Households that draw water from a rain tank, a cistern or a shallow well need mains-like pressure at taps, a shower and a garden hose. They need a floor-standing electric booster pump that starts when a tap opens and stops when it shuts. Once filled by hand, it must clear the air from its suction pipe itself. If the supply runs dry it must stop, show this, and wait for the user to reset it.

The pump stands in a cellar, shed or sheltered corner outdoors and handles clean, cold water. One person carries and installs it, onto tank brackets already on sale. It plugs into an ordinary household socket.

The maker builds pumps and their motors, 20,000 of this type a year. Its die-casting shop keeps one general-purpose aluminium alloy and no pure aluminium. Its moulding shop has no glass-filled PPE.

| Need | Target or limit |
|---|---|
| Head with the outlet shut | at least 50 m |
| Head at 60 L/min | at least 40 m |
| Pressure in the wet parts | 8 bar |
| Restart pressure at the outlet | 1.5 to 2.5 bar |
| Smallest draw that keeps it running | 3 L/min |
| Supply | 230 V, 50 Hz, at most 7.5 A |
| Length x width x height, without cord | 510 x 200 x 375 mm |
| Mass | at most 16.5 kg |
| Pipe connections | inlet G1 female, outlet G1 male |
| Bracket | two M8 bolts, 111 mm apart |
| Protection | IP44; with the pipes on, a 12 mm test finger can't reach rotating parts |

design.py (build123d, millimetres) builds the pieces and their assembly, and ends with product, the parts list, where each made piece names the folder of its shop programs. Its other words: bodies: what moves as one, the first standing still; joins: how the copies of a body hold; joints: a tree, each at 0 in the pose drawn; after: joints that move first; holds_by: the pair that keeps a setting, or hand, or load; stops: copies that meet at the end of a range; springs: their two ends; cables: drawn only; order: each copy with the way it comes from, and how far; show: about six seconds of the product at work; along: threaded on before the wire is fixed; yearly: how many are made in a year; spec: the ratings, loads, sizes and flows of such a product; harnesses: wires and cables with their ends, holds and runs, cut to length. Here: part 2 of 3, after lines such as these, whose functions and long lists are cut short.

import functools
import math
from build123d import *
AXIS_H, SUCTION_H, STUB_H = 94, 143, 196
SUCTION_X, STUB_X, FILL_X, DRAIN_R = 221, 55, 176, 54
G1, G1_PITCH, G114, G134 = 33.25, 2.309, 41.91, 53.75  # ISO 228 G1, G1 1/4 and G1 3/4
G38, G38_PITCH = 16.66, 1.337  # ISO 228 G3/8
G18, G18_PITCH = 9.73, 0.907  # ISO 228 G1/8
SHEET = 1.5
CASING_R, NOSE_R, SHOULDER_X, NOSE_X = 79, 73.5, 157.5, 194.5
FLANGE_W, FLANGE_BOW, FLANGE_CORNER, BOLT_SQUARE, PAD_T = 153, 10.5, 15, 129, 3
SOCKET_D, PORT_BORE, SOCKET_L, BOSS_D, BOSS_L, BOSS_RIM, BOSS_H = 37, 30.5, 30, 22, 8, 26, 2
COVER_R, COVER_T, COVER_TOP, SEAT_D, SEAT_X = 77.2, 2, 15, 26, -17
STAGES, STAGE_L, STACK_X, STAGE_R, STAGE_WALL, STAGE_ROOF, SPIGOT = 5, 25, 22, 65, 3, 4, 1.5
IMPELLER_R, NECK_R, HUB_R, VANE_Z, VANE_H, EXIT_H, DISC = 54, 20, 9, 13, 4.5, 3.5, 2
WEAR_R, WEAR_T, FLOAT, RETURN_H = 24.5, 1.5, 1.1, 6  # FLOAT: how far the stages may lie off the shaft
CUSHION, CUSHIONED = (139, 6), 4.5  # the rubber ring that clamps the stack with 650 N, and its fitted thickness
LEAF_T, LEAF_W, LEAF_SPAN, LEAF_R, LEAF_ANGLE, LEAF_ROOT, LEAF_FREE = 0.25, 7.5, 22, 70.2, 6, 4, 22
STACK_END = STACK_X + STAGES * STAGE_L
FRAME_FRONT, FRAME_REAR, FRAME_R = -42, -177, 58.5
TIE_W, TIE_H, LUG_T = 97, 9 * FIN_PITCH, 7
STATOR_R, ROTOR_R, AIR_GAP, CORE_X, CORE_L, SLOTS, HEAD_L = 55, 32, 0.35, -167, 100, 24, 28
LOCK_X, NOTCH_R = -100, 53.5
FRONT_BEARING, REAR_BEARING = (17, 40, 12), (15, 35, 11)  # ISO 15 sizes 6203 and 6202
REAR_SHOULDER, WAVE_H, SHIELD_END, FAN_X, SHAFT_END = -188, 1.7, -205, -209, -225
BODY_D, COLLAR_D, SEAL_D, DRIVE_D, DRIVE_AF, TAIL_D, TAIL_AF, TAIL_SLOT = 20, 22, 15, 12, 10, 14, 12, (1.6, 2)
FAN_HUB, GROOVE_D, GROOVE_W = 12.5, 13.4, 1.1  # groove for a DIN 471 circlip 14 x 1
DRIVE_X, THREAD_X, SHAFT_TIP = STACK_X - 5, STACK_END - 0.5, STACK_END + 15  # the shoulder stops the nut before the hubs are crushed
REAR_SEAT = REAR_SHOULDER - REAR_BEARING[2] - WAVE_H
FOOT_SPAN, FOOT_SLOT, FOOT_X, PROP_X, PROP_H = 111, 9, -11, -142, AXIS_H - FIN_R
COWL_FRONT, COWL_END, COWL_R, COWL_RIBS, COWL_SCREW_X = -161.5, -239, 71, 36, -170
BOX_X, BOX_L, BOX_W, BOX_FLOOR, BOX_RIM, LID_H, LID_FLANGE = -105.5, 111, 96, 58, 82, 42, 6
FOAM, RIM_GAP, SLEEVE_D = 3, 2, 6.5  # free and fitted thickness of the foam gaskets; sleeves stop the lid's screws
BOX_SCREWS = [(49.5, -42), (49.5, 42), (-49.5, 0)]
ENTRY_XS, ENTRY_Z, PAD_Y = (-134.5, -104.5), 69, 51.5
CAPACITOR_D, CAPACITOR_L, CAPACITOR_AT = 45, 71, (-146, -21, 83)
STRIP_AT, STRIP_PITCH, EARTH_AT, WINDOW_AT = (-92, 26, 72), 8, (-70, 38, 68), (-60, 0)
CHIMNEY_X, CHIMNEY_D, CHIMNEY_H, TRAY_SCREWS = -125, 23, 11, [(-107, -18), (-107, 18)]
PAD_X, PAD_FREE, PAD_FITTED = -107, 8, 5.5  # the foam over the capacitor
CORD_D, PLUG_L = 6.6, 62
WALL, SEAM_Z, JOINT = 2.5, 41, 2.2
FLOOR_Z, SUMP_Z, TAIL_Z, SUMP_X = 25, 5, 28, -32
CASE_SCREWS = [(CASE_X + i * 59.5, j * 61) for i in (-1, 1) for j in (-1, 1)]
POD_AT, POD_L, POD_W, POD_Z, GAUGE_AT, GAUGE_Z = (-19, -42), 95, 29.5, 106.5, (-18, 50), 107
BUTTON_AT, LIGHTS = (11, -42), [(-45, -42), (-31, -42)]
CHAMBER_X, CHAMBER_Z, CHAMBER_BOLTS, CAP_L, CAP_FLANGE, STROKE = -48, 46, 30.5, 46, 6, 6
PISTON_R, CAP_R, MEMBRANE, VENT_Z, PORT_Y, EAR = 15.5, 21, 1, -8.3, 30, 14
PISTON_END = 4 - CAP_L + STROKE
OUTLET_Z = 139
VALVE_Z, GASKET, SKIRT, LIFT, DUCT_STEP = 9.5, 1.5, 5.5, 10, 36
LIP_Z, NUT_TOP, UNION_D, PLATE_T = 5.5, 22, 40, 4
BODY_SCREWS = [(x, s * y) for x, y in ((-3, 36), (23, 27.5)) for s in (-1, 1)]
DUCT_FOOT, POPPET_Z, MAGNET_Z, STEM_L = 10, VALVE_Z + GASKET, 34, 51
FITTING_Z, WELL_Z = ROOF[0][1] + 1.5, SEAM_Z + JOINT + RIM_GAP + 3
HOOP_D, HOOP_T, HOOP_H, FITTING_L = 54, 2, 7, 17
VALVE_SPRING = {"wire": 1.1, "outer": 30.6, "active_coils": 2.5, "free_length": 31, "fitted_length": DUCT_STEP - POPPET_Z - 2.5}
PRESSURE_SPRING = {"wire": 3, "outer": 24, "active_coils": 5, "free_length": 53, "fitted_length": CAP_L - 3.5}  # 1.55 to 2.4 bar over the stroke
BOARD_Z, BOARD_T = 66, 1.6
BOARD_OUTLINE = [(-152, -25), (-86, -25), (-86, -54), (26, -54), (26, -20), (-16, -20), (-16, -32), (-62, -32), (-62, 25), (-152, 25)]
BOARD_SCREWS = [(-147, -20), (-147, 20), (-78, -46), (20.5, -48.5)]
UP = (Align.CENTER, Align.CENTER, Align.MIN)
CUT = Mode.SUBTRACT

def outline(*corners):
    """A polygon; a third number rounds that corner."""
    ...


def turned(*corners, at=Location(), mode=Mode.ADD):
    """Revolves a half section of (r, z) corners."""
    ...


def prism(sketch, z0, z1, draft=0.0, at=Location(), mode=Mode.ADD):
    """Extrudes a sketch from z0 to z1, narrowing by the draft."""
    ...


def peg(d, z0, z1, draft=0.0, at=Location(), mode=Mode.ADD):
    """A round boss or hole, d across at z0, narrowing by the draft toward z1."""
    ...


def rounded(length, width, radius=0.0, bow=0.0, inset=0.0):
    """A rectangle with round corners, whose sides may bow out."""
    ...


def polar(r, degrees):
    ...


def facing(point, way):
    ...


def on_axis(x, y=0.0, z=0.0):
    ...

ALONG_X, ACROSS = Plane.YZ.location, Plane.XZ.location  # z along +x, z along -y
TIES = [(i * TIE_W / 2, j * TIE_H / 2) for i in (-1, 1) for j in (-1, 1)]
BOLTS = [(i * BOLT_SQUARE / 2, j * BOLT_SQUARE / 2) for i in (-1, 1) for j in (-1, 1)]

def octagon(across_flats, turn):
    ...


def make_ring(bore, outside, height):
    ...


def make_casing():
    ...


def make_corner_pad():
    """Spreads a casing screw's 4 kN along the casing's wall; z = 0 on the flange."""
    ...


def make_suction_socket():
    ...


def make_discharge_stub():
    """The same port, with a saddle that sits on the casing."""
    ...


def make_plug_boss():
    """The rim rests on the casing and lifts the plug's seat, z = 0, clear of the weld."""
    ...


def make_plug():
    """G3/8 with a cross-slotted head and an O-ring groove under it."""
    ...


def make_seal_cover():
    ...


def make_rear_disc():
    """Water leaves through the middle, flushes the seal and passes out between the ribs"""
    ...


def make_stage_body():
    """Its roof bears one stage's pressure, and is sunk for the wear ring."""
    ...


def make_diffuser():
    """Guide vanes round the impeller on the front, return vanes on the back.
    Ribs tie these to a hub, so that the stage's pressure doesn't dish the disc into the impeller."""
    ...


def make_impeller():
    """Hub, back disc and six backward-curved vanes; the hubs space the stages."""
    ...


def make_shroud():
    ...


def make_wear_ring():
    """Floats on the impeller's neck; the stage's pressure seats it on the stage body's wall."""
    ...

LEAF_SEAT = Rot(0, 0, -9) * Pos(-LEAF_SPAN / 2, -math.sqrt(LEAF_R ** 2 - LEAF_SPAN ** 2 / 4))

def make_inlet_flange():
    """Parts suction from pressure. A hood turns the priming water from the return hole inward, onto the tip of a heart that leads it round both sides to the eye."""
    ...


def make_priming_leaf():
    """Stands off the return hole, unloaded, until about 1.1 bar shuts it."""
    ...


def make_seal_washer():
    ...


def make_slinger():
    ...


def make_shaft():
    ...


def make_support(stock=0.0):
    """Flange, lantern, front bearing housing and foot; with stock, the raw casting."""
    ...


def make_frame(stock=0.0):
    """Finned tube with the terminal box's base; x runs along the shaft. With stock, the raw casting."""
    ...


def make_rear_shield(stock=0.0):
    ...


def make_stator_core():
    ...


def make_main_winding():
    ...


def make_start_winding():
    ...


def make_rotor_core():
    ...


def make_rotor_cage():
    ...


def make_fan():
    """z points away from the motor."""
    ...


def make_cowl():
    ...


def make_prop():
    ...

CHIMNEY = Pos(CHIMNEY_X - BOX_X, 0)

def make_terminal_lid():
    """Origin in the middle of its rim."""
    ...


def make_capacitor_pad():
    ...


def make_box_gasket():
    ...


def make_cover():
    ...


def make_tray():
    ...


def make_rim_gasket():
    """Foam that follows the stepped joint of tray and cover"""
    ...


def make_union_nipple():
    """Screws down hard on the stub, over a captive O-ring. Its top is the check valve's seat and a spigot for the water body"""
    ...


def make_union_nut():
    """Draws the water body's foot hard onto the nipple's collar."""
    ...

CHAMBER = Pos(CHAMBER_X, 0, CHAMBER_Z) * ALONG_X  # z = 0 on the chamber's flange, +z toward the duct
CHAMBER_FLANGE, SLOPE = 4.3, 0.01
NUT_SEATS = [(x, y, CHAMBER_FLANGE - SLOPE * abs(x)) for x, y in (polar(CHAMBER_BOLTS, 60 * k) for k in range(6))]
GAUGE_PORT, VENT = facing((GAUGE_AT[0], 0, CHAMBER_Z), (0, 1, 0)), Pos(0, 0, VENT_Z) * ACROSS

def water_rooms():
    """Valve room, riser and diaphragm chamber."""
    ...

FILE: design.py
def make_water_body():
    """A duct with a side chamber. Its plate is screwed to the tray, which takes the outlet's torque"""
    neck, deck, ledge, socket = FLOOR_Z + WALL + 0.5, DUCT_STEP + PLATE_T, FITTING_Z - HOOP_H, HOOP_D / 2 - HOOP_T + 0.045
    with BuildPart() as body:
        turned((0, DUCT_FOOT), (G134 / 2, DUCT_FOOT), (G134 / 2, neck), (24.6, neck + 0.3), (24.6, deck + 0.2, 2), (16.8, deck + 0.5, 2), (16.8, 68.5, 3), (socket, 78.5, 3),
               (socket, ledge - 3.2), (31, ledge - 3), (31, ledge - 0.1), (socket, ledge), (socket, FITTING_Z), (0, FITTING_Z))
        with BuildPart():
            prism(outline((-9, 0), (-8.5, -43.5, 5), (28.5, -31.5, 5), (29, 0), (28.5, 31.5, 5), (-8.5, 43.5, 5)), DUCT_STEP - 1, deck + 1)
            half = [(0, DUCT_STEP), (50, DUCT_STEP + 50 * SLOPE), (50, deck - 50 * SLOPE), (0, deck)]
            prism(outline(*half, *[(-y, z) for y, z in half[2:0:-1]]), -40, 40, at=ALONG_X, mode=Mode.INTERSECT)
        for d, back in ((72, CHAMBER_FLANGE), (50, 11.6)):
            with BuildPart():  # the backs fall away from the parting
                peg(d, 0, back + 1, at=CHAMBER)
                prism(outline((-40, 0), (40, 0), (40, back - 40 * SLOPE), (0, back), (-40, back - 40 * SLOPE)), -40, 40, at=CHAMBER * ACROSS, mode=Mode.INTERSECT)
        peg(20.5, 0, -CHAMBER_X, at=CHAMBER)
        peg(17.8, 0, PORT_Y, 0.6, at=GAUGE_PORT)
        add(water_rooms(), mode=CUT)
        turned((0, 0), (4.5, 0), (4.75, PORT_Y - 6), (5.5, PORT_Y - 6), (5.6, PORT_Y - 1), (6, PORT_Y), (0, PORT_Y), at=GAUGE_PORT, mode=CUT)
        for x, y, _ in NUT_SEATS:
            peg(4.5, 0, 5, 1, at=CHAMBER * Pos(x, y), mode=CUT)
        for x, y in BODY_SCREWS:
            prism(outline((-2.25, -2.3, 2.2), (2.25, -2.3, 2.2), (2.4, 10), (-2.4, 10)), DUCT_STEP, deck, at=Pos(x, y) * Rot(0, 0, 180 * (y < 0)), mode=CUT)
    return body.part


GAUGE_H, ELBOW_L = 40, GAUGE_AT[1] - PORT_Y


def elbow_bores():
    with BuildPart() as upright:
        turned((0, -2.2), (1.9, -2.2), (2.2, GAUGE_H - 9.5), (4.2, GAUGE_H - 9.5), (4.2, GAUGE_H - 8.1), (G18 / 2, GAUGE_H - 8.1), (G18 / 2, GAUGE_H), (0, GAUGE_H))
    with BuildPart() as level:
        peg(3.8, ELBOW_L + 9, 0, 0.6, at=ACROSS)
    return upright.part, level.part


def make_gauge_elbow():
    """Plugs into the water body on an O-ring; its foot is screwed to the tray. The gauge's G1/8 stud bottoms on another O-ring"""
    half, edge = PLATE_T / 2, PLATE_T / 2 - 6 * SLOPE
    with BuildPart() as elbow:
        prism(outline((-6, -edge), (0, -half), (6, -edge), (6, edge), (0, half), (-6, edge)), 0, 2 * EAR, at=ALONG_X)
        prism(rounded(2 * EAR + 10, 10, 4.9), -half, half, mode=Mode.INTERSECT)
        turned((0, -6), (5.8, -5.8, 2), (5.8, GAUGE_H - 15), (9, GAUGE_H - 10), (9, GAUGE_H), (0, GAUGE_H))
        turned((0, 0), (5.65, 0), (5.4, ELBOW_L + 3), (4, ELBOW_L + 3), (3.94, ELBOW_L + 9, 0.5), (0, ELBOW_L + 9), at=ACROSS)
        peg(4.6, -half, half, 1, at=Pos(EAR, 0), mode=CUT)
        add(elbow_bores(), mode=CUT)
    return elbow.part


def make_outlet_fitting():
    """G1 male outlet with eight spanner flats; z = 0 under its collar."""
    top, flats = OUTLET_Z - FITTING_Z, 14
    with BuildPart() as fitting:
        turned((0, 0), (25.9, 0), (25.75, 3.5, 1.5), (22.5, 3.8), (22, 5.5), (19.2, 5.5), (19, flats + 4, 1.5), (G1 / 2, flats + 4), (G1 / 2, top - 1), (G1 / 2 - 1, top), (0, top))
        prism(octagon(41, 10), 3, flats, 1)
        peg(G114, 0, -FITTING_L)
        turned((0, -FITTING_L), (17, -FITTING_L), (16.6, 9), (12.5, 16), (12.9, top), (0, top), mode=CUT)
    return fitting.part


def make_outlet_hoop():
    """Keeps the water body's threaded socket from splitting."""
    return make_ring(HOOP_D - 2 * HOOP_T, HOOP_D, HOOP_H)


def make_poppet():
    """z = 0 under the head. The skirt fills the seat, so that 2.5 L/min lift the stem's magnet 4 toward its sensor.
    Its tapered hem finds the seat again; legs and fins guide it, centre the spring and stop the lift."""
    stop, hem = DUCT_STEP - LIFT - POPPET_Z, -GASKET - SKIRT
    with BuildPart() as poppet:
        turned((0, 0), (9, 0), (9.3, hem), (11.2, hem), (11.95, hem + 1), (12, -GASKET), (11, -GASKET), (11, 0), (16, 0), (16, 2.5), (7.2, 2.5), (6.6, STEM_L),
               (5.3, STEM_L), (5.1, MAGNET_Z), (4.6, MAGNET_Z), (4.15, 2.5), (0, 2.5))
        with PolarLocations(0, 2, 0, 180):
            prism(rounded(20, 2.5), 0, hem, 0.6)
            prism(rounded(23.7, 2.3), hem + 1.2, -19, 0.6)
        with PolarLocations(9.7, 4):
            prism(rounded(8.4, 2), 2.5, stop, 1)
        with PolarLocations(8.9, 4):
            prism(rounded(5.8, 1.6), stop, 34, 0.6)
    return poppet.part


def make_magnet_cap():
    """Keeps the flow magnet in, and dry."""
    with BuildPart() as cap:
        turned((0, -1.5), (5.2, -1.5), (5.25, 0.3), (5.65, 0.3), (5.95, 0), (6.25, 0.3), (6.6, 0.3), (6.5, 1.7, 0.5), (0, 1.7))  # the weld's energy director is drawn unmelted
    return cap.part


def make_spring(spring):
    return make_ring(spring["outer"] - 2 * spring["wire"], spring["outer"], spring["fitted_length"])


def make_valve_seal():
    return make_ring(21.5, 31.5, GASKET)


def make_outlet_gasket():
    return make_ring(HOOP_D, 62, 4)  # foam under the cover's hole


def make_chimney_gasket():
    return make_ring(CHIMNEY_D, 36, 2 * FOAM)


def diaphragm_skin(t):
    """Half section of the dry side (0) or wet side (MEMBRANE): a fold that rolls between piston and cap."""
    return [(0, 2 + t), (PISTON_R + t, 2 + t, 1 + t), (PISTON_R + t, t - 5.25, 2.7 - t), (CAP_R - t, t - 5.25, 2.7 - t), (CAP_R - t, t - MEMBRANE, 1.2 + t)]


def make_diaphragm():
    with BuildPart() as diaphragm:
        turned(*diaphragm_skin(0), (23.5, -MEMBRANE), (23.5, -3.5, 0.8), (25.9, -3.5, 0.8), (25.9, 0), *diaphragm_skin(MEMBRANE)[::-1])
    return diaphragm.part


def make_piston():
    """Backs the diaphragm; the rim stops on the cap, and the stem carries the pressure magnet."""
    end = PISTON_END
    with BuildPart() as piston:
        turned((0, 2), (PISTON_R - 0.1, 2, 1), (PISTON_R, -0.5), (PISTON_R - 0.1, STROKE - 10, 0.4), (PISTON_R - 2.5, STROKE - 10), (PISTON_R - 2.6, -0.5),
               (6.3, -0.5), (5.95, end), (4.13, end), (4.03, end + 10), (3.6, end + 10), (3.3, -0.5), (0, -0.5))
        with PolarLocations(7, 4):
            prism(rounded(3.6, 1.5), -0.5, -4, 1)  # centre the spring
    return piston.part


def make_spring_cap():
    """Its groove holds the diaphragm's bead. The dry side vents by a spout through the tray's floor, so a split diaphragm leaks outside."""
    floor, spout, lip = 3 - CAP_L, CHAMBER_Z - SUMP_Z + 1, 0.15 - MEMBRANE
    with BuildPart() as cap:
        turned((26.5, 0), (36, 0), (35.9, -CAP_FLANGE), (25, -CAP_FLANGE, 1), (24.8, -13, 3), (16, -13, 1), (15.5, -CAP_L, 2), (0, -CAP_L), (0, floor),
               (6.3, floor), (6.5, floor + 15), (8.3, floor + 15), (8.6, floor), (12.4, floor), (13, -10), (CAP_R - 0.1, -10), (CAP_R, lip, 1.2), (23, lip, 0.5),
               (23, -2.8), (26.5, -2.8))
        prism(rounded(6.4, 12.5), 1 - CAP_FLANGE, VENT_Z - 3.3, 1, at=Pos(0, -29.25))
        prism(rounded(6, 5.5, 1), 0, -3, 1, at=Pos(0, -31.25), mode=CUT)
        peg(6, 34, spout, 1, at=VENT)
        peg(3, spout, CAP_R - 1, 1, at=VENT, mode=CUT)
        with PolarLocations(CHAMBER_BOLTS, 6):
            peg(4.6, -CAP_FLANGE, 0, 1, mode=CUT)
    return cap.part


def make_button():
    """A rubber key that buttons into the cover; its thin web returns it. z = 0 on the pod."""
    tip = BOARD_Z + BOARD_T + 9.5 + 0.6 - POD_Z  # 0.6 clear of the switch
    with BuildPart() as button:
        turned((0, 3.2), (7, 2.8), (11.5, 1.8, 1), (11.5, 0), (9.8, 0), (9.8, -WALL), (10.4, -WALL), (9.2, -WALL - 2), (7.8, -WALL - 2), (7.6, 1.4), (3.5, 1.6), (2.8, tip), (0, tip))
    return button.part


def make_light_pipe():
    with BuildPart() as pipe:
        turned((0, 1.5), (2, 1.5, 1), (2, 0), (1.46, 0), (1.46, -WALL), (1.2, BOARD_Z + 4 - POD_Z), (0, BOARD_Z + 4 - POD_Z))
    return pipe.part


def make_gauge_window():
    with BuildPart() as window:
        turned((0, 1.5), (10.5, 1.5), (10.6, 0), (12.95, 0), (12.9, 3, 1), (0, 3))
    return window.part


def make_board():
    with BuildPart() as board:
        prism(outline(*BOARD_OUTLINE), 0, BOARD_T)
        with Locations(*BOARD_SCREWS):
            Hole(1.6)
    return board.part


# ---------------------------------------------------------------- bought parts

def make_socket_screw(d, length, head, key):
    with BuildPart() as screw:
        turned((0, -length), (d / 2 - 0.6, -length), (d / 2, 0.6 - length), (d / 2, 0), (head / 2, 0), (head / 2, d, d / 10), (0, d))
        prism(hexagon(key), d, 0.45 * d, mode=CUT)
    return screw.part


def make_pan_screw(d, length, tapping=False):
    head, high, point = (0.95 * d, 0.83 * d, 0.8 * d) if tapping else (0.94 * d if d in (3, 5) else d, 0.77 * d, 0.12 * d)
    with BuildPart() as screw:
        turned((0, -length), (0.1 * d if tapping else 0.38 * d, -length), (d / 2, point - length), (d / 2, 0), (head, 0), (head, high, high / 2), (0, high))
        with PolarLocations(0, 2, 0, 180):
            prism(rounded(1.1 * d, d / 4), high, high / 2, mode=CUT)
    return screw.part


def hexagon(across_flats):
    return outline(*[polar(across_flats / math.sqrt(3), 60 * k) for k in range(6)])


def make_nut(d, across_flats, height, collar=0.0):
    with BuildPart() as nut:
        prism(hexagon(across_flats), 0, height)
        peg(0.92 * across_flats, 0, height + collar)
        Hole(d / 2)
    return nut.part


def make_set_screw():
    with BuildPart() as screw:
        turned((0, -12), (1.9, -12), (2.5, -11.4), (2.5, 0), (0, 0))
        prism(hexagon(2.5), 0, -3, mode=CUT)
    return screw.part


def make_tie_rod():
    with BuildPart() as rod:
        peg(5, 0, -160)
    return rod.part


def make_o_ring(bore, cord):
    with BuildPart() as ring:
        Torus((bore + cord) / 2, cord / 2)
    return ring.part


def make_bearing_ring(bore, outside, width, inner):
    pitch = (bore + 0.32 * (outside - bore)) / 2
    with BuildPart() as ring:
        add(make_ring(bore, 2 * pitch, width) if inner else make_ring(2 * pitch + 0.5, outside, width))
        with Locations((0, 0, width / 2)):
            Torus(pitch, 1.2 if inner else 1.25, mode=Mode.ADD if inner else CUT)
    return ring.part


def make_circlip():
    with BuildPart() as clip:
        with BuildSketch():
            with Locations((0, 0.4)):
                Circle(8.4)
            with Locations((0, -7)):
                Rectangle(10.1, 7)
            Circle(10.2, mode=Mode.INTERSECT)
            Circle(GROOVE_D / 2, mode=CUT)
            with Locations((0, -7.8)):
                Rectangle(3.3, 8, mode=CUT)
                with GridLocations(6.7, 1, 2, 1):
                    Circle(0.85, mode=CUT)
        extrude(amount=1)
    return clip.part


def make_wave_washer():
    wave = (WAVE_H - 0.5) / 2
    rims = [Edge.make_spline([(*polar(r, a), wave + polar(wave, 3 * a)[0]) for a in range(0, 360, 10)], periodic=True) for r in (14.5, 17.3)]
    with BuildPart() as washer:
        extrude(Face.make_surface_from_curves(*rims), amount=0.5, dir=(0, 0, 1))
    return washer.part


def make_seal_seat():
    with BuildPart() as seat:
        turned((8.25, 0), (SEAT_D / 2, 0, 2), (SEAT_D / 2, 8), (8.25, 8))
    return seat.part


def make_seal_head():
    """Carbon face, bellows and spring of the mechanical seal."""
    end = DRIVE_X - SEAT_X - 8
    with BuildPart() as head:
        turned((8.5, 0), (11, 0), (11, 3), (13, 3), (13, 9), (11.5, 10), (11.5, end), (SEAL_D / 2 - 0.04, end), (SEAL_D / 2 - 0.04, 4), (8.5, 4))
    return head.part


def make_capacitor():
    with BuildPart() as can:
        turned((0, 0), (CAPACITOR_D / 2, 0, 1), (CAPACITOR_D / 2, CAPACITOR_L, 1), (0, CAPACITOR_L))
    return can.part


def make_protector():
    with BuildPart() as capsule:
        prism(rounded(18, 7, 1.5), 0, 3.5)
    return capsule.part


def make_terminal_strip():
    with BuildPart() as strip:
        Box(5.1, 21, 2.5, align=UP)
        with GridLocations(1, STRIP_PITCH, 1, 3):
            Box(16.5, STRIP_PITCH - 1, 6.4, align=UP)
            with GridLocations(10.2, 1, 2, 1):
                add(make_ring(4.5, 6.1, 13))
            peg(2.8, -9, 9, at=Pos(0, 0, 3.4) * ALONG_X, mode=CUT)
        with GridLocations(1, STRIP_PITCH, 1, 2):
            Hole(1.35)
    return strip.part


def make_gland():
    with BuildPart() as gland:
        turned((0, -8), (8, -8), (8, 0), (7.6, 0), (7.6, 5.5), (10.6, 5.5), (10.6, 19), (7.6, 25), (0, 25))
        prism(hexagon(19), 0, 3.5)
        Hole(CORD_D / 2)
    return gland.part


def make_entry_plug():
    with BuildPart() as plug:
        turned((0, -6), (8, -6), (8, 0), (10.8, 0), (10.8, 2.2, 1), (0, 2.6))
    return plug.part


def make_mains_plug():
    """CEE 7/7; the face lies on z = 0."""
    with BuildPart() as plug:
        with BuildSketch():
            Circle(18.4)
            with GridLocations(36.8, 1, 2, 1):
                Rectangle(5, 5.4, mode=CUT)
            with GridLocations(1, 50.4, 1, 2):
                Rectangle(9, 20, mode=CUT)
        extrude(amount=17.5)
        peg(5.2, 0, 16, at=Pos(0, 10), mode=CUT)
        peg(37, 17.5, 20)
        with BuildSketch(Plane.XY.offset(20)):
            RectangleRounded(31, 26, 11)
        with BuildSketch(Plane.XY.offset(38)):
            RectangleRounded(22, 15, 6)
        loft()
        peg(CORD_D + 2, 38, PLUG_L)
        for k in range(5):
            peg(16 - k, 39.5 + 4.8 * k, 42.4 + 4.8 * k)
    return plug.part


def make_plug_contacts():
    with BuildPart() as contacts:
        with GridLocations(19, 1, 2, 1):
            turned((0, 0), (2.4, 0), (2.4, -19, 1.7), (0, -19))
        with GridLocations(1, 31.2, 1, 2):
            prism(rounded(5, 0.8), 0, 17.5)
        turned((2.6, 0), (4.6, 0), (4.6, -0.4), (2.6, -0.4), at=Pos(0, 10))
    return contacts.part


def make_gauge():
    with BuildPart() as gauge:
        turned((0, -8), (G18 / 2, -8), (G18 / 2, 5), (11.5, 5), (11.5, 18), (10.6, 18), (10.6, 16), (0, 16))
        prism(rounded(11, 11), 0, 5)
        peg(1.6, 16, 12, mode=CUT)
        peg(2, -8, 0, mode=CUT)
    return gauge.part


def make_gauge_pointer():
    with BuildPart() as pointer:
        peg(1.5, 12, 17.6)
        prism(outline((2.5, 1.5), (1.5, 2.5), (-6, -6)), 17, 17.4)
    return pointer.part


def make_gauge_dial():
    with BuildPart() as dial:
        add(make_ring(2.2, 21.2, 0.5))
        with PolarLocations(8.8, 11, -45, 270, endpoint=True):
            Box(2, 0.5, 2, mode=CUT)
    return dial.part


def make_rod(d, length):
    with BuildPart() as rod:
        Cylinder(d / 2, length, align=UP)
    return rod.part


def make_reset_switch():
    with BuildPart() as switch:
        Box(6, 6, 3.5, align=UP)
        peg(3.7, 2.2, 3.5, mode=CUT)
    return switch.part


CONTROLLER = Pos(STUB_X, 0, STUB_H)
MOTOR = Pos(0, 0, AXIS_H)
LID = Pos(BOX_X, 0, AXIS_H + BOX_RIM + RIM_GAP)
FILL, DRAIN = Pos(FILL_X, 0, AXIS_H + NOSE_R + BOSS_H), on_axis(NOSE_X - 1.35 + BOSS_H, 0, -DRAIN_R)
LEAF = on_axis(STACK_END + SPIGOT) * LEAF_SEAT * Rot(180, 0, 0)
ELBOW, LINK = CONTROLLER * Pos(*GAUGE_AT, CHAMBER_Z), LID * CHIMNEY * Pos(0, 0, LID_H + CHIMNEY_H)
PLUG = Pos(-88, -129, 22) * Rot(0, 0, 180) * Rot(101, 0, 0)
GLAND_AT = (ENTRY_XS[0], PAD_Y - 1.5, AXIS_H + ENTRY_Z)
STAGE_XS = [STACK_X + k * STAGE_L for k in range(STAGES)]
SUNK = (FOAM - RIM_GAP) / 2  # gaskets and O-rings are drawn at their free thickness

if __name__ == "__main__":
    boss, plug, plug_ring = make_plug_boss(), make_plug(), make_o_ring(17, 1.8)
    stage, diffuser, impeller, shroud, wear_ring = make_stage_body(), make_diffuser(), make_impeller(), make_shroud(), make_wear_ring()
    case_screw, body_screw, light_pipe = make_pan_screw(2.9, 13, True), make_pan_screw(4.2, 13, True), make_light_pipe()
    assembly = Compound(children=[
        MOTOR * make_frame(),  # Frame-1
        on_axis(0) * make_support(),  # Support-1
        on_axis(0) * make_rear_shield(),  # Rear shield-1
        *[on_axis(FRAME_FRONT + 11, y, z) * make_tie_rod() for y, z in TIES],  # Tie rod
        *[on_axis(FRAME_REAR - LUG_T, y, z) * Rot(180, 0, 0) * make_nut(5, 8, 4.7, 1.5) for y, z in TIES],  # Tie nut
        on_axis(CORE_X) * make_stator_core(),  # Stator core-1
        facing((LOCK_X, 0, AXIS_H - NOTCH_R - 12), (0, 0, -1)) * make_set_screw(),  # Stator screw-1
        on_axis(CORE_X) * make_main_winding(),  # Main winding-1
        on_axis(CORE_X) * make_start_winding(),  # Start winding-1
        MOTOR * Pos(-54, 0, 48) * make_protector(),  # Thermal protector-1
        on_axis(0) * make_shaft(),  # Shaft-1
        on_axis(CORE_X) * make_rotor_core(),  # Rotor core-1
        on_axis(CORE_X) * make_rotor_cage(),  # Rotor cage-1
        on_axis(FRAME_FRONT) * make_bearing_ring(*FRONT_BEARING, inner=True),  # Front bearing inner-1
        on_axis(FRAME_FRONT) * make_bearing_ring(*FRONT_BEARING, inner=False),  # Front bearing outer-1
        on_axis(REAR_SEAT + WAVE_H) * make_bearing_ring(*REAR_BEARING, inner=True),  # Rear bearing inner-1
        on_axis(REAR_SEAT + WAVE_H) * make_bearing_ring(*REAR_BEARING, inner=False),  # Rear bearing outer-1
        on_axis(REAR_SEAT) * make_wave_washer(),  # Wave washer-1
        on_axis(FAN_X) * Rot(180, 0, 0) * make_fan(),  # Fan-1
        on_axis(FAN_X - FAN_HUB - 1) * make_circlip(),  # Fan circlip-1
        on_axis(0) * make_cowl(),  # Cowl-1
        *[facing((COWL_SCREW_X, s * (COWL_R + 1.9), AXIS_H), (0, s, 0)) * make_pan_screw(3, 10) for s in (-1, 1)],  # Cowl screw
        Pos(PROP_X, 0, 0) * make_prop(),  # Prop-1
        facing((PROP_X, 0, PROP_H - WALL), (0, 0, -1)) * make_pan_screw(4, 10),  # Prop screw-1
        on_axis(-23.5) * make_slinger(),  # Slinger-1
        on_axis(0) * make_seal_cover(),  # Seal cover-1
        on_axis(SEAT_X) * make_seal_seat(),  # Seal seat-1
        on_axis(SEAT_X + 8) * make_seal_head(),  # Seal head-1
        *[on_axis(DRIVE_X + x) * make_seal_washer() for x in (0, 2.5)],  # Seal washer
        on_axis(COVER_TOP + CUSHIONED / 2) * make_o_ring(*CUSHION),  # Stack cushion-1
        on_axis(STACK_X) * make_rear_disc(),  # Rear disc-1
        *[on_axis(x) * diffuser for x in STAGE_XS],  # Diffuser
        *[on_axis(x) * impeller for x in STAGE_XS],  # Impeller
        *[on_axis(x + VANE_Z + VANE_H) * shroud for x in STAGE_XS],  # Shroud
        *[on_axis(x) * stage for x in STAGE_XS],  # Stage body
        *[on_axis(x + STAGE_L - STAGE_WALL - WEAR_T) * wear_ring for x in STAGE_XS],  # Wear ring
        *[on_axis(STACK_END + x) * make_ring(8.4, 16, 1.6) for x in (0, 1.6)],  # Shaft washer
        on_axis(STACK_END + 3.2) * make_nut(8, 13, 6.8, 2.4),  # Shaft nut-1
        on_axis(STACK_END + SPIGOT) * make_inlet_flange(),  # Inlet flange-1
        LEAF * make_priming_leaf(),  # Priming leaf-1
        LEAF * Pos(0, 0, LEAF_T) * make_pan_screw(2.2, 6.5, True),  # Leaf screw-1
        on_axis(STACK_END + SPIGOT + 4.6) * make_o_ring(149.5, 3),  # Stack O-ring-1
        on_axis(5) * make_o_ring(153.7, 3.5),  # Casing O-ring-1
        on_axis(0) * make_casing(),  # Casing-1
        on_axis(SUCTION_X, 0, SUCTION_H - AXIS_H) * make_suction_socket(),  # Suction socket-1
        CONTROLLER * make_discharge_stub(),  # Discharge stub-1
        *[place * boss for place in (FILL, DRAIN)],  # Plug boss
        *[place * Pos(0, 0, 0.7) * plug_ring for place in (FILL, DRAIN)],  # Plug O-ring
        *[place * plug for place in (FILL, DRAIN)],  # Plug
        *[on_axis(2 * SHEET) * Rot(0, 0, 90 * k) * make_corner_pad() for k in range(4)],  # Corner pad
        *[on_axis(2 * SHEET + PAD_T, y, z) * make_socket_screw(8, 20, 13, 6) for y, z in BOLTS],  # Casing screw
        MOTOR * Pos(CAPACITOR_AT) * ALONG_X * make_capacitor(),  # Capacitor-1
        MOTOR * Pos(STRIP_AT) * make_terminal_strip(),  # Terminal strip-1
        *[MOTOR * Pos(STRIP_AT) * Pos(0, s * STRIP_PITCH / 2, 6.4) * make_pan_screw(2.5, 12) for s in (-1, 1)],  # Strip screw
        MOTOR * Pos(EARTH_AT) * make_ring(4.3, 8, 0.9),  # Earth lock washer-1
        MOTOR * Pos(EARTH_AT) * Pos(0, 0, 1.7) * make_pan_screw(4, 8),  # Earth screw-1
        *[place * make_gland() for place in (facing(GLAND_AT, (0, 1, 0)), LINK)],  # Cable gland
        facing((GLAND_AT[0], -GLAND_AT[1], GLAND_AT[2]), (0, -1, 0)) * make_entry_plug(),  # Entry plug-1
        PLUG * make_mains_plug(),  # Mains plug-1
        PLUG * make_plug_contacts(),  # Plug contacts-1
        MOTOR * Pos(PAD_X, *CAPACITOR_AT[1:]) * Pos(0, 0, (CAPACITOR_D + PAD_FITTED - PAD_FREE) / 2) * make_capacitor_pad(),  # Capacitor pad-1
        LID * Pos(0, 0, SUNK - FOAM) * make_box_gasket(),  # Box gasket-1
        LID * make_terminal_lid(),  # Terminal lid-1
        *[LID * Pos(x, y, -RIM_GAP) * make_ring(5.3, SLEEVE_D, RIM_GAP + LID_FLANGE) for x, y in BOX_SCREWS],  # Lid sleeve
        *[LID * Pos(x, y, LID_FLANGE) * make_pan_screw(5, 16) for x, y in BOX_SCREWS],  # Lid screw
        Pos(CHIMNEY_X, 0, STUB_H + TAIL_Z - RIM_GAP - FOAM) * make_chimney_gasket(),  # Chimney gasket-1
        CONTROLLER * Pos(0, 0, 0.75) * make_o_ring(34, 2),  # Stub O-ring-1
        CONTROLLER * make_union_nipple(),  # Union nipple-1
        CONTROLLER * make_union_nut(),  # Union nut-1
        CONTROLLER * Pos(0, 0, DUCT_FOOT + 1.8) * make_o_ring(39.5, 2.5),  # Union O-ring-1
        CONTROLLER * make_tray(),  # Tray-1
        *[Pos(x, y, STUB_H + TAIL_Z + WALL) * body_screw for x, y in TRAY_SCREWS],  # Tray screw
        CONTROLLER * make_water_body(),  # Water body-1
        *[CONTROLLER * Pos(x, y, DUCT_STEP + PLATE_T - SLOPE * abs(y)) * body_screw for x, y in BODY_SCREWS],  # Body screw
        CONTROLLER * Pos(0, 0, POPPET_Z) * make_poppet(),  # Poppet-1
        CONTROLLER * Pos(0, 0, VALVE_Z) * make_valve_seal(),  # Valve seal-1
        CONTROLLER * Pos(0, 0, POPPET_Z + MAGNET_Z) * make_rod(10, 15),  # Flow magnet-1
        CONTROLLER * Pos(0, 0, POPPET_Z + STEM_L) * make_magnet_cap(),  # Magnet cap-1
        CONTROLLER * Pos(0, 0, POPPET_Z + 2.5) * make_spring(VALVE_SPRING),  # Valve spring-1
        CONTROLLER * CHAMBER * make_diaphragm(),  # Diaphragm-1
        CONTROLLER * CHAMBER * make_piston(),  # Piston-1
        CONTROLLER * CHAMBER * Pos(0, 0, PISTON_END) * make_rod(8, 10),  # Pressure magnet-1
        CONTROLLER * CHAMBER * Pos(0, 0, 3 - CAP_L) * make_spring(PRESSURE_SPRING),  # Pressure spring-1
        CONTROLLER * CHAMBER * make_spring_cap(),  # Spring cap-1
        *[CONTROLLER * CHAMBER * Pos(x, y, -CAP_FLANGE) * Rot(180, 0, 0) * make_pan_screw(4, 16) for x, y, _ in NUT_SEATS],  # Cap screw
        *[CONTROLLER * CHAMBER * Pos(seat) * Rot(0, 0, 30) * make_nut(4, 7, 3.2, 1.8) for seat in NUT_SEATS],  # Cap nut
        ELBOW * make_gauge_elbow(),  # Gauge elbow-1
        ELBOW * ACROSS * Pos(0, 0, ELBOW_L + 4.5) * make_o_ring(7.5, 2),  # Elbow O-ring-1
        ELBOW * Pos(EAR, 0, PLATE_T / 2) * body_screw,  # Elbow screw-1
        ELBOW * Pos(0, 0, GAUGE_H - 8.75) * make_o_ring(4, 2),  # Gauge O-ring-1
        ELBOW * Pos(0, 0, GAUGE_H) * make_gauge(),  # Gauge-1
        ELBOW * Pos(0, 0, GAUGE_H) * make_gauge_pointer(),  # Gauge pointer-1
        ELBOW * Pos(0, 0, GAUGE_H + 16) * make_gauge_dial(),  # Gauge dial-1
        CONTROLLER * Pos(0, 0, BOARD_Z) * make_board(),  # Board-1
        CONTROLLER * Pos(*BUTTON_AT, BOARD_Z + BOARD_T) * make_reset_switch(),  # Reset switch-1
        CONTROLLER * Pos(*BUTTON_AT, BOARD_Z + BOARD_T + 2.7) * make_rod(3.5, 6.8),  # Reset plunger-1
        *[CONTROLLER * Pos(x, y, BOARD_Z + BOARD_T) * make_pan_screw(2.9, 9.5, True) for x, y in BOARD_SCREWS],  # Board screw
        CONTROLLER * make_rim_gasket(),  # Rim gasket-1
        CONTROLLER * make_cover(),  # Cover-1
        CONTROLLER * Pos(*BUTTON_AT, POD_Z) * make_button(),  # Button-1
        *[CONTROLLER * Pos(x, y, POD_Z) * light_pipe for x, y in LIGHTS],  # Light pipe
        CONTROLLER * Pos(*GAUGE_AT, GAUGE_Z - 1) * make_gauge_window(),  # Gauge window-1
        *[CONTROLLER * Pos(x, y, WELL_Z) * case_screw for x, y in CASE_SCREWS],  # Cover screw
        CONTROLLER * Pos(0, 0, FITTING_Z - HOOP_H) * make_outlet_hoop(),  # Outlet hoop-1
        CONTROLLER * Pos(0, 0, FITTING_Z - HOOP_H - 0.65) * make_outlet_gasket(),  # Outlet gasket-1
        CONTROLLER * Pos(0, 0, FITTING_Z - 1.6) * make_o_ring(41.5, 2),  # Outlet O-ring-1
        CONTROLLER * Pos(0, 0, FITTING_Z) * make_outlet_fitting(),  # Outlet fitting-1
    ])

GREEN, GREEN_PLASTIC, BLACK = "#13722f paint", "#0f7537 plastic", "#161b1e plastic"
STAINLESS, POLYMER, RUBBER = "stainless steel 304", "PP-GF30", "rubber EPDM"
X, Y, Z, BACK, DOWN = [1, 0, 0], [0, 1, 0], [0, 0, 1], [-1, 0, 0], [0, 0, -1]


def thread(male, d, pitch, start, end, at=Location()):
    return {"male": male, "d": d, "pitch": pitch, "from": spot(at, 0, 0, start), "to": spot(at, 0, 0, end)}


def spot(place, x, y, z):
    return [round(v, 3) for v in (place * Pos(x, y, z)).position]


def made(name, material, finish, **more):
    return {name: {"folder": name.lower().replace(" ", "_"), "material": material, "finish": finish, **more}}


def unit(name, material, finish, grams, **more):
    return {"bought": name, "material": material, "finish": finish, "grams": grams, **more}


def copies(name, count):
    return [f"{name}-{k + 1}" for k in range(count)]


def put(what, way=None, travel=40, **more):
    return {"put": [what] if isinstance(what, str) else what, **({"from": way, "travel": travel} if way else {}), **more}


def group(name, steps, way=None, travel=40):
    return [{"group": name, "steps": steps}, put("@" + name, way, travel)]


def end(on, by, at, out, **more):
    return {"on": on, "by": by, "at": at, "out": out, **more}


def terminal(net, side):
    """A screw of the strip, toward the pump (1) or the fan (-1)."""
    return end("Terminal strip-1", "ferrule", spot(MOTOR * Pos(STRIP_AT), side * 8.25, ("NLM".index(net) - 1) * STRIP_PITCH, 3.4), [side, 0, 0])


def capacitor_tab(y, z, out):
    """An insulated flag on one of the capacitor's tabs, which aren't drawn"""
    return end("Capacitor-1", "flag", spot(MOTOR * Pos(CAPACITOR_AT), CAPACITOR_L + 3, y, z), out)


def lead(name, net, size, amps, start, finish, *via, after="Capacitor-1"):
    """A motor lead; those that pass the frame's window are sleeved."""
    run = {"via": ["a", *via, "b"], **({"cover": "white sleeve"} if after == "Capacitor-1" else {})}
    return {"name": name, "after": after, "ends": {"a": start, "b": finish}, "runs": [run], "wires": [[net, "a.1", "b.1", size, amps]]}


AMPS, MAIN_AMPS, START_AMPS = 6.5, 4.7, 2.5
EACH_STAGE = range(1, STAGES + 1)
SEAL = "mechanical seal, carbon on ceramic, EPDM bellows, shaft 15, seat 26, 10 bar"
CORD = "rubber cord set H05RN-F 3 x 1 mm2, 1.5 m, with moulded CEE 7/7 mains plug, 250 V 10 A"
CORD_COIL = [spot(Pos(-208, 185), *polar(92, 45 * k), 4 + k) for k in range(14)]  # lies behind the pump
GAUGE = "miniature back-entry pressure gauge 23, 0 to 10 bar, G1/8"
SWITCH = "SMD key switch 6 x 6, 9.5 high, 1.6 N, 12 V 50 mA"

product = {
    "name": "Horizontal multistage centrifugal pump with pressure controller",
    "yearly": 20000,
    "pieces": {
        **made("Frame", "aluminium A380", GREEN), **made("Support", "aluminium A380", GREEN), **made("Rear shield", "aluminium A380", GREEN),
        **made("Stator core", "electrical steel M400-50A", "steel"), **made("Rotor core", "electrical steel M400-50A", "steel"),
        **made("Main winding", "copper winding", "copper"), **made("Start winding", "copper winding", "copper"),
        **made("Rotor cage", "aluminium A380", "aluminium"),  # bars of 45 and rings of 175 mm2 suit this alloy's 23% IACS: 6.9 ohm, 8% slip at 1 kW
        **made("Shaft", STAINLESS, "stainless steel"), **made("Seal washer", STAINLESS, "stainless steel"),
        **made("Fan", "PP", BLACK), **made("Cowl", "PP", BLACK), **made("Prop", POLYMER, BLACK),
        **made("Slinger", RUBBER, "black rubber"), **made("Corner pad", STAINLESS, "polished stainless steel"),
        **made("Seal cover", STAINLESS, "stainless steel"), **made("Casing", STAINLESS, "polished stainless steel"),
        **made("Suction socket", STAINLESS, "polished stainless steel", threads=[thread(False, G1, G1_PITCH, 0, -20)]),
        **made("Discharge stub", STAINLESS, "polished stainless steel", threads=[thread(False, G1, G1_PITCH, 0, -20)]),
        **made("Plug boss", STAINLESS, "stainless steel", threads=[thread(False, G38, G38_PITCH, 0, -BOSS_L)]),
        **made("Plug", POLYMER, BLACK, threads=[thread(True, G38, G38_PITCH, 0, -BOSS_L)]),
        **made("Rear disc", POLYMER, BLACK), **made("Stage body", POLYMER, BLACK), **made("Diffuser", POLYMER, BLACK),
        **made("Impeller", POLYMER, "grey plastic"), **made("Shroud", POLYMER, "grey plastic"), **made("Inlet flange", POLYMER, BLACK),

        **made("Wear ring", STAINLESS, "stainless steel"), **made("Priming leaf", "stainless spring steel 301", "stainless steel", flexible=True),
        **made("Terminal lid", "PC-ABS V0", BLACK, threads=[thread(False, 16, 1.5, LID_H - WALL, LID_H + CHIMNEY_H, CHIMNEY)]),
        **made("Tray", "PC-ABS V0", BLACK), **made("Cover", "PC-ABS V0", GREEN_PLASTIC),
        **made("Rim gasket", "foam", "black foam"), **made("Chimney gasket", "foam", "black foam"), **made("Box gasket", "foam", "black foam"),
        **made("Outlet gasket", "foam", "black foam"), **made("Capacitor pad", "foam", "black foam"),  # all closed-cell EPDM
        **made("Union nipple", POLYMER, BLACK, threads=[thread(True, G1, G1_PITCH, 0, -15)]),
        **made("Union nut", POLYMER, BLACK, threads=[thread(False, G134, G1_PITCH, LIP_Z + 1, NUT_TOP)]),
        **made("Water body", POLYMER, BLACK, threads=[thread(True, G134, G1_PITCH, DUCT_FOOT, FLOOR_Z), thread(False, G114, G1_PITCH, FITTING_Z - FITTING_L - 1.5, FITTING_Z - 3)]),
        **made("Gauge elbow", POLYMER, BLACK, threads=[thread(False, G18, G18_PITCH, GAUGE_H - 8.1, GAUGE_H)]),
        **made("Outlet fitting", POLYMER, BLACK, threads=[thread(True, G114, G1_PITCH, -2.8, -FITTING_L),
                                                          thread(True, G1, G1_PITCH, OUTLET_Z - FITTING_Z - 22, OUTLET_Z - FITTING_Z)]),
        **made("Outlet hoop", STAINLESS, "polished stainless steel"), **made("Valve seal", RUBBER, "black rubber"),
        **made("Poppet", "acetal (POM)", "white plastic"), **made("Magnet cap", "acetal (POM)", "white plastic"),
        **made("Valve spring", STAINLESS, "stainless steel"),
        **made("Diaphragm", RUBBER, "black rubber"), **made("Piston", "PA6-GF30", "grey plastic"),
        **made("Pressure spring", STAINLESS, "stainless steel"), **made("Spring cap", "PA6-GF30", BLACK),  # this wire doesn't shield the magnet
        **made("Board", "FR4", "green"), **made("Button", "silicone", "black rubber"),
        **made("Light pipe", "PC", "clear"), **made("Gauge window", "PC", "clear"),
        "Tie rod": {"bought": "ROD M5x160", "finish": GREEN}, "Tie nut": {"bought": "ISO7040 M5"},
        "Casing screw": {"bought": "ISO4762 M8x20", "finish": "stainless steel"},
        "Cowl screw": {"bought": "ISO7045 M3x10"}, "Strip screw": {"bought": "ISO7045 M2.5x12"}, "Earth screw": {"bought": "ISO7045 M4x8"},
        "Lid screw": {"bought": "ISO7045 M5x16", "finish": "blackened steel"}, "Cap screw": {"bought": "ISO7045 M4x16"}, "Cap nut": {"bought": "ISO10511 M4"},
        "Board screw": {"bought": "TAPPING 2.9x9.5"}, "Cover screw": {"bought": "TAPPING 2.9x13"},
        **{f"{name} screw": {"bought": "TAPPING 4.2x13"} for name in ("Tray", "Body", "Elbow")},
        "Lid sleeve": unit("compression limiter for M5, 5.3 x 6.5 x 8", "zinc steel", "zinc steel", 0.7),
        **{name: {"bought": size, "material": STAINLESS, "finish": "stainless steel"} for name, size in (
            ("Leaf screw", "TAPPING 2.2x6.5"), ("Shaft washer", "ISO7089 M8"), ("Shaft nut", "ISO7040 M8"))},
        **{f"{name} O-ring": {"bought": f"ORING {size}", "material": RUBBER} for name, size in (
            ("Stack", "149.5x3"), ("Casing", "153.7x3.5"), ("Plug", "17x1.8"), ("Stub", "34x2"), ("Union", "39.5x2.5"), ("Outlet", "41.5x2"), ("Elbow", "7.5x2"), ("Gauge", "4x2"))},
        "Stack cushion": {"bought": "ORING 139x6", "material": RUBBER},
        **{f"{end} bearing {ring}": {"bought": f"BEARING {size}"} for end, size in (("Front", 6203), ("Rear", 6202)) for ring in ("inner", "outer")},
        "Flow magnet": {"bought": "MAGNET 10x15"}, "Pressure magnet": {"bought": "MAGNET 8x10"},  # N42
        "Stator screw": {"bought": "ISO4026 M5x12"}, "Prop screw": {"bought": "ISO7045 M4x10"}, "Cable gland": {"bought": "GLAND M16", "finish": BLACK},
        "Wave washer": unit("wave spring washer for bearing 6202, 34.6 x 29 x 0.5, 120 N", "spring steel", "bright steel", 1.1, flexible=True),
        "Fan circlip": unit("shaft circlip DIN 471 14 x 1, groove 13.4 x 1.1", "spring steel", "blackened spring steel", 0.65, flexible=True),
        "Earth lock washer": unit("serrated lock washer M4, DIN 6798 A, 4.3 x 8", "zinc steel", "zinc steel", 0.15),
        "Seal seat": unit(SEAL, "ceramic in an EPDM cup", "white", 8), "Seal head": unit(SEAL, STAINLESS, "stainless steel", 22),
        "Capacitor": unit("motor run capacitor 25 uF 450 V, 45 x 71, twin 6.3 tabs", "PP", "white plastic", 130),
        "Thermal protector": unit("winding thermal protector 130 C, 250 V 10 A, self-resetting, leads", "PBT-GF30", "white plastic", 3),
        "Terminal strip": unit("screw connector block, 3 ways, 2.5 mm2, 450 V 24 A", "PA6", "white plastic", 6.6),
        "Entry plug": unit("blanking plug M16 x 1.5, nylon", "PA6", BLACK, 2, threads=[thread(True, 16, 1.5, 0, -6)]),
        "Mains plug": unit(CORD, "PVC", BLACK, 150), "Plug contacts": unit(CORD, "brass, nickel plated", "nickel", 7),
        "Gauge": unit(GAUGE, "brass", "chrome", 20, threads=[thread(True, G18, G18_PITCH, 0, -8)]),
        "Gauge dial": unit(GAUGE, "aluminium", "white paint", 0.5), "Gauge pointer": unit(GAUGE, "aluminium", "black paint", 0.05),
        "Reset switch": unit(SWITCH, "PA6", BLACK, 0.25), "Reset plunger": unit(SWITCH, "acetal (POM)", "grey plastic", 0.1),
    },
    "bodies": {
        "pump": ["Frame-1"],
        "rotor": ["Shaft-1", "Rotor core-1", "Rotor cage-1", "Front bearing inner-1", "Rear bearing inner-1", "Fan-1", "Fan circlip-1", "Slinger-1", "Seal head-1",
                  *copies("Seal washer", 2), *copies("Shaft washer", 2), "Shaft nut-1", *copies("Impeller", STAGES), *copies("Shroud", STAGES)],
        "poppet": ["Poppet-1", "Valve seal-1", "Flow magnet-1", "Magnet cap-1"],
        "piston": ["Piston-1", "Pressure magnet-1"],
        "plunger": ["Reset plunger-1"],
        "pointer": ["Gauge pointer-1"],
    },
    "joins": [
        ["Stator core-1", "Frame-1", "press"], ["Stator screw-1", "Frame-1", "glue"],  # shrunk in; set with thread locker
        ["Main winding-1", "Stator core-1", "glue"], ["Start winding-1", "Stator core-1", "glue"],  # wedged in the slots and varnished
        ["Thermal protector-1", "Main winding-1", "glue"],  # laced on and varnished with the winding
        ["Rotor cage-1", "Rotor core-1", "overmould"],
        *[[name, "Shaft-1", "press"] for name in ("Rotor core-1", "Front bearing inner-1", "Rear bearing inner-1", "Fan-1")],
        ["Seal seat-1", "Seal cover-1", "press"], ["Seal head-1", "Shaft-1", "press"],  # rubber cup and bellows, drawn as fitted
        ["Slinger-1", "Shaft-1", "press"], ["Casing O-ring-1", "Seal cover-1", "press"], ["Stack O-ring-1", "Inlet flange-1", "press"],  # stretched on
        ["Fan circlip-1", "Shaft-1", "snap"], ["Valve seal-1", "Poppet-1", "snap"], ["Button-1", "Cover-1", "snap"],
        *[[f"Shroud-{k}", f"Impeller-{k}", "weld"] for k in EACH_STAGE], ["Magnet cap-1", "Poppet-1", "weld"],  # ultrasonic
        *[[name, "Casing-1", "weld"] for name in ("Suction socket-1", "Discharge stub-1", *copies("Plug boss", 2), *copies("Corner pad", 4))],  # TIG
        ["Outlet hoop-1", "Water body-1", "press"], ["Capacitor pad-1", "Terminal lid-1", "glue"],  # the pad is self-adhesive
        ["Pressure magnet-1", "Piston-1", "glue"], ["Reset switch-1", "Board-1", "solder"],
        *[[name, "Cover-1", "glue"] for name in ("Gauge window-1", *copies("Light pipe", 2))],
    ],
    "joints": [
        {"name": "shaft", "type": "hinge", "on": "pump", "moves": "rotor", "at": [0, 0, AXIS_H], "axis": X},
        {"name": "check valve", "type": "slide", "on": "pump", "moves": "poppet", "at": spot(CONTROLLER, 0, 0, VALVE_Z), "axis": Z, "range": [0, LIFT], "holds_by": "load"},
        {"name": "pressure", "type": "slide", "on": "pump", "moves": "piston", "at": spot(CONTROLLER * CHAMBER, 0, 0, -30), "axis": BACK, "range": [0, STROKE], "holds_by": "load"},
        {"name": "reset", "type": "slide", "on": "pump", "moves": "plunger", "at": spot(CONTROLLER, *BUTTON_AT, BOARD_Z + 5), "axis": DOWN, "range": [0, 0.25]},
        {"name": "gauge", "type": "hinge", "on": "pump", "moves": "pointer", "at": spot(CONTROLLER, *GAUGE_AT, CHAMBER_Z + 54), "axis": DOWN, "range": [0, 270], "holds_by": "load"},
    ],
    "stops": [
        {"joint": "check valve", "at": 0, "between": ["Valve seal-1", "Union nipple-1"]}, {"joint": "check valve", "at": LIFT, "between": ["Poppet-1", "Water body-1"]},
        {"joint": "pressure", "at": 0, "between": ["Piston-1", "Diaphragm-1"]}, {"joint": "pressure", "at": STROKE, "between": ["Piston-1", "Spring cap-1"]},
    ],
    "springs": [
        {"copy": "Valve spring-1", "from": ["poppet", spot(CONTROLLER, 0, 0, POPPET_Z + 2.5)], "to": ["pump", spot(CONTROLLER, 0, 0, DUCT_STEP)]},
        {"copy": "Pressure spring-1", "from": ["pump", spot(CONTROLLER * CHAMBER, 0, 0, 3 - CAP_L)], "to": ["piston", spot(CONTROLLER * CHAMBER, 0, 0, -0.5)]},
    ],
    "order": [
        put("Frame-1"),
        *group("stator", [put("Stator core-1"), put("Main winding-1", in_place="wound"), put("Start winding-1", in_place="wound"), put("Thermal protector-1", Z)], BACK, 160),
        put("Stator screw-1", DOWN), put("Support-1", X),
        *group("rotor", [put("Shaft-1"), *group("cage rotor", [put("Rotor core-1"), put("Rotor cage-1", X, 110)], BACK, 180),  # the cage is cast in place
                         put(["Front bearing inner-1", "Front bearing outer-1"], X, 220), put(["Rear bearing inner-1", "Rear bearing outer-1"], BACK, 50)], BACK, 370),
        put("Wave washer-1", BACK), put("Rear shield-1", BACK, 60), put(copies("Tie rod", 4), BACK, 180), put(copies("Tie nut", 4), BACK),
        put("Prop-1", DOWN), put("Prop screw-1", DOWN),
        put("Slinger-1", X, 200), *group("seal cover", [put("Seal cover-1"), put("Seal seat-1", X)], X, 200),
        put("Seal head-1", X, 190), put("Seal washer-1", X, 160), put("Seal washer-2", X, 160), *group("rear disc", [put("Rear disc-1"), put("Stack cushion-1", BACK)], X, 170),
        *[step for k in EACH_STAGE for step in (
            put(f"Diffuser-{k}", X, 160), *group(f"impeller {k}", [put(f"Impeller-{k}"), put(f"Shroud-{k}", X)], X, 160),
            put(f"Wear ring-{k}", X, 160), put(f"Stage body-{k}", X, 160))],
        put("Shaft washer-1", X), put("Shaft washer-2", X), put("Shaft nut-1", X),  # a spanner holds the shaft by the fan's flats
        put("Fan-1", BACK), put("Fan circlip-1", BACK), put("Cowl-1", BACK, 90), put("Cowl screw-1", [0, -1, 0]), put("Cowl screw-2", Y),
        *group("inlet flange", [put("Inlet flange-1"), put("Priming leaf-1", BACK), put("Leaf screw-1", BACK), put("Stack O-ring-1", X)], X),
        put("Casing O-ring-1", X, 190),
        *group("casing", [put("Casing-1"), put(["Suction socket-1", "Plug boss-2", *copies("Corner pad", 4)], X), put(["Discharge stub-1", "Plug boss-1"], Z)], X, 200),
        put(copies("Casing screw", 4), X), put("Plug O-ring-1", Z), put("Plug-1", Z), put("Plug O-ring-2", X), put("Plug-2", X),
        put("Cable gland-1", Y), put("Entry plug-1", [0, -1, 0]), put(["Terminal strip-1", "Earth lock washer-1"], Z), put(copies("Strip screw", 2), Z),
        put(["Mains plug-1", "Plug contacts-1"], [0, -1, 0]), put("Capacitor-1", Z), put("Earth screw-1", Z),
        put("Box gasket-1", Z), *group("lid", [put("Terminal lid-1"), put("Capacitor pad-1", DOWN)], Z), put(copies("Lid sleeve", 3), Z, 60), put(copies("Lid screw", 3), Z, 60),
        put("Cable gland-2", Z), put("Chimney gasket-1", Z, 50),
        put("Stub O-ring-1", Z), *group("union", [put("Union nipple-1"), put("Union nut-1", DOWN)], Z), put("Union O-ring-1", Z),
        put("Tray-1", Z, 50), put(copies("Tray screw", 2), Z),
        *group("poppet", [put("Poppet-1"), put("Valve seal-1", DOWN), put("Flow magnet-1", Z), put("Magnet cap-1", Z)], Z, 70), put("Valve spring-1", Z, 80),
        *group("water body", [put("Water body-1"), put("Outlet hoop-1", Z), put("Diaphragm-1", BACK), *group("piston", [put("Piston-1"), put("Pressure magnet-1", BACK)], BACK),
                              put("Pressure spring-1", BACK), put("Spring cap-1", BACK, 50), put(copies("Cap screw", 6), BACK),
                              *[put(f"Cap nut-{k + 1}", path=[[9, 0, 0], [0, *polar(60, 60 * k + 20)]]) for k in range(6)],
                              *group("elbow", [put("Gauge elbow-1"), put("Elbow O-ring-1", [0, -1, 0])], Y)], Z, 80),  # drawn down by turning the union nut
        put([*copies("Body screw", 4), "Elbow screw-1"], Z, 80), put("Gauge O-ring-1", Z), put(["Gauge-1", "Gauge dial-1", "Gauge pointer-1"], Z),
        {"group": "board", "steps": [put("Board-1"), put(["Reset switch-1", "Reset plunger-1"], Z)]},
        put("@board", path=[[0, 0, 2], [0, -13, 0], [0, 0, 60]]), put(copies("Board screw", 4), Z), put(["Rim gasket-1", "Outlet gasket-1"], Z, 80),
        *group("cover", [put("Cover-1"), put(["Button-1", "Gauge window-1", *copies("Light pipe", 2)], Z, 50)], Z, 80), put(copies("Cover screw", 4), Z, 90),
        put("Outlet O-ring-1", Z), put("Outlet fitting-1", Z),
    ],
    "harnesses": [
        {"name": "Mains cord", "after": "Capacitor-1",
         "ends": {"plug": end("Mains plug-1", "mould", spot(PLUG, 0, 0, PLUG_L), spot(Rot(*PLUG.orientation), 0, 0, 1)),
                  "jacket": {"by": "strip", "at": [GLAND_AT[0], 38, GLAND_AT[2]], "along": [0, -1, 0]}, "l": terminal("L", -1), "n": terminal("N", -1),
                  "pe": end("Earth screw-1", "ring M4", spot(MOTOR * Pos(EARTH_AT), 0, 0, 0.9), [0, -1, 0], row=Z)},
         "holds": {"gland": {"by": "Cable gland-1", "at": spot(Pos(GLAND_AT), 0, 12, 0), "along": Y}},
         "runs": [["plug", 1500, [-82, -9, 4], [-80, 60, 4], *CORD_COIL, [-205, 120, 55], [-150, 128, 125], "gland", 24, "jacket"], ["jacket", 37, "l"], ["jacket", 42, "n"],
                  ["jacket", 110, [-122, 9, 158], [-84, 8, 160], "pe"]],
         "cables": [{"kind": "3x1 cable H05RN-F", "d": CORD_D, "from": "plug", "to": "jacket",
                     "cores": [["L", "1", "1", "brown", AMPS], ["N", "2", "2", "blue", AMPS], ["PE", "3", "3", "green-yellow"]]}],
         "wires": [["L", "jacket.1", "l.1", "1 mm2 brown", AMPS], ["N", "jacket.2", "n.1", "1 mm2 blue", AMPS], ["PE", "jacket.3", "pe.1", "1 mm2 green-yellow"]]},
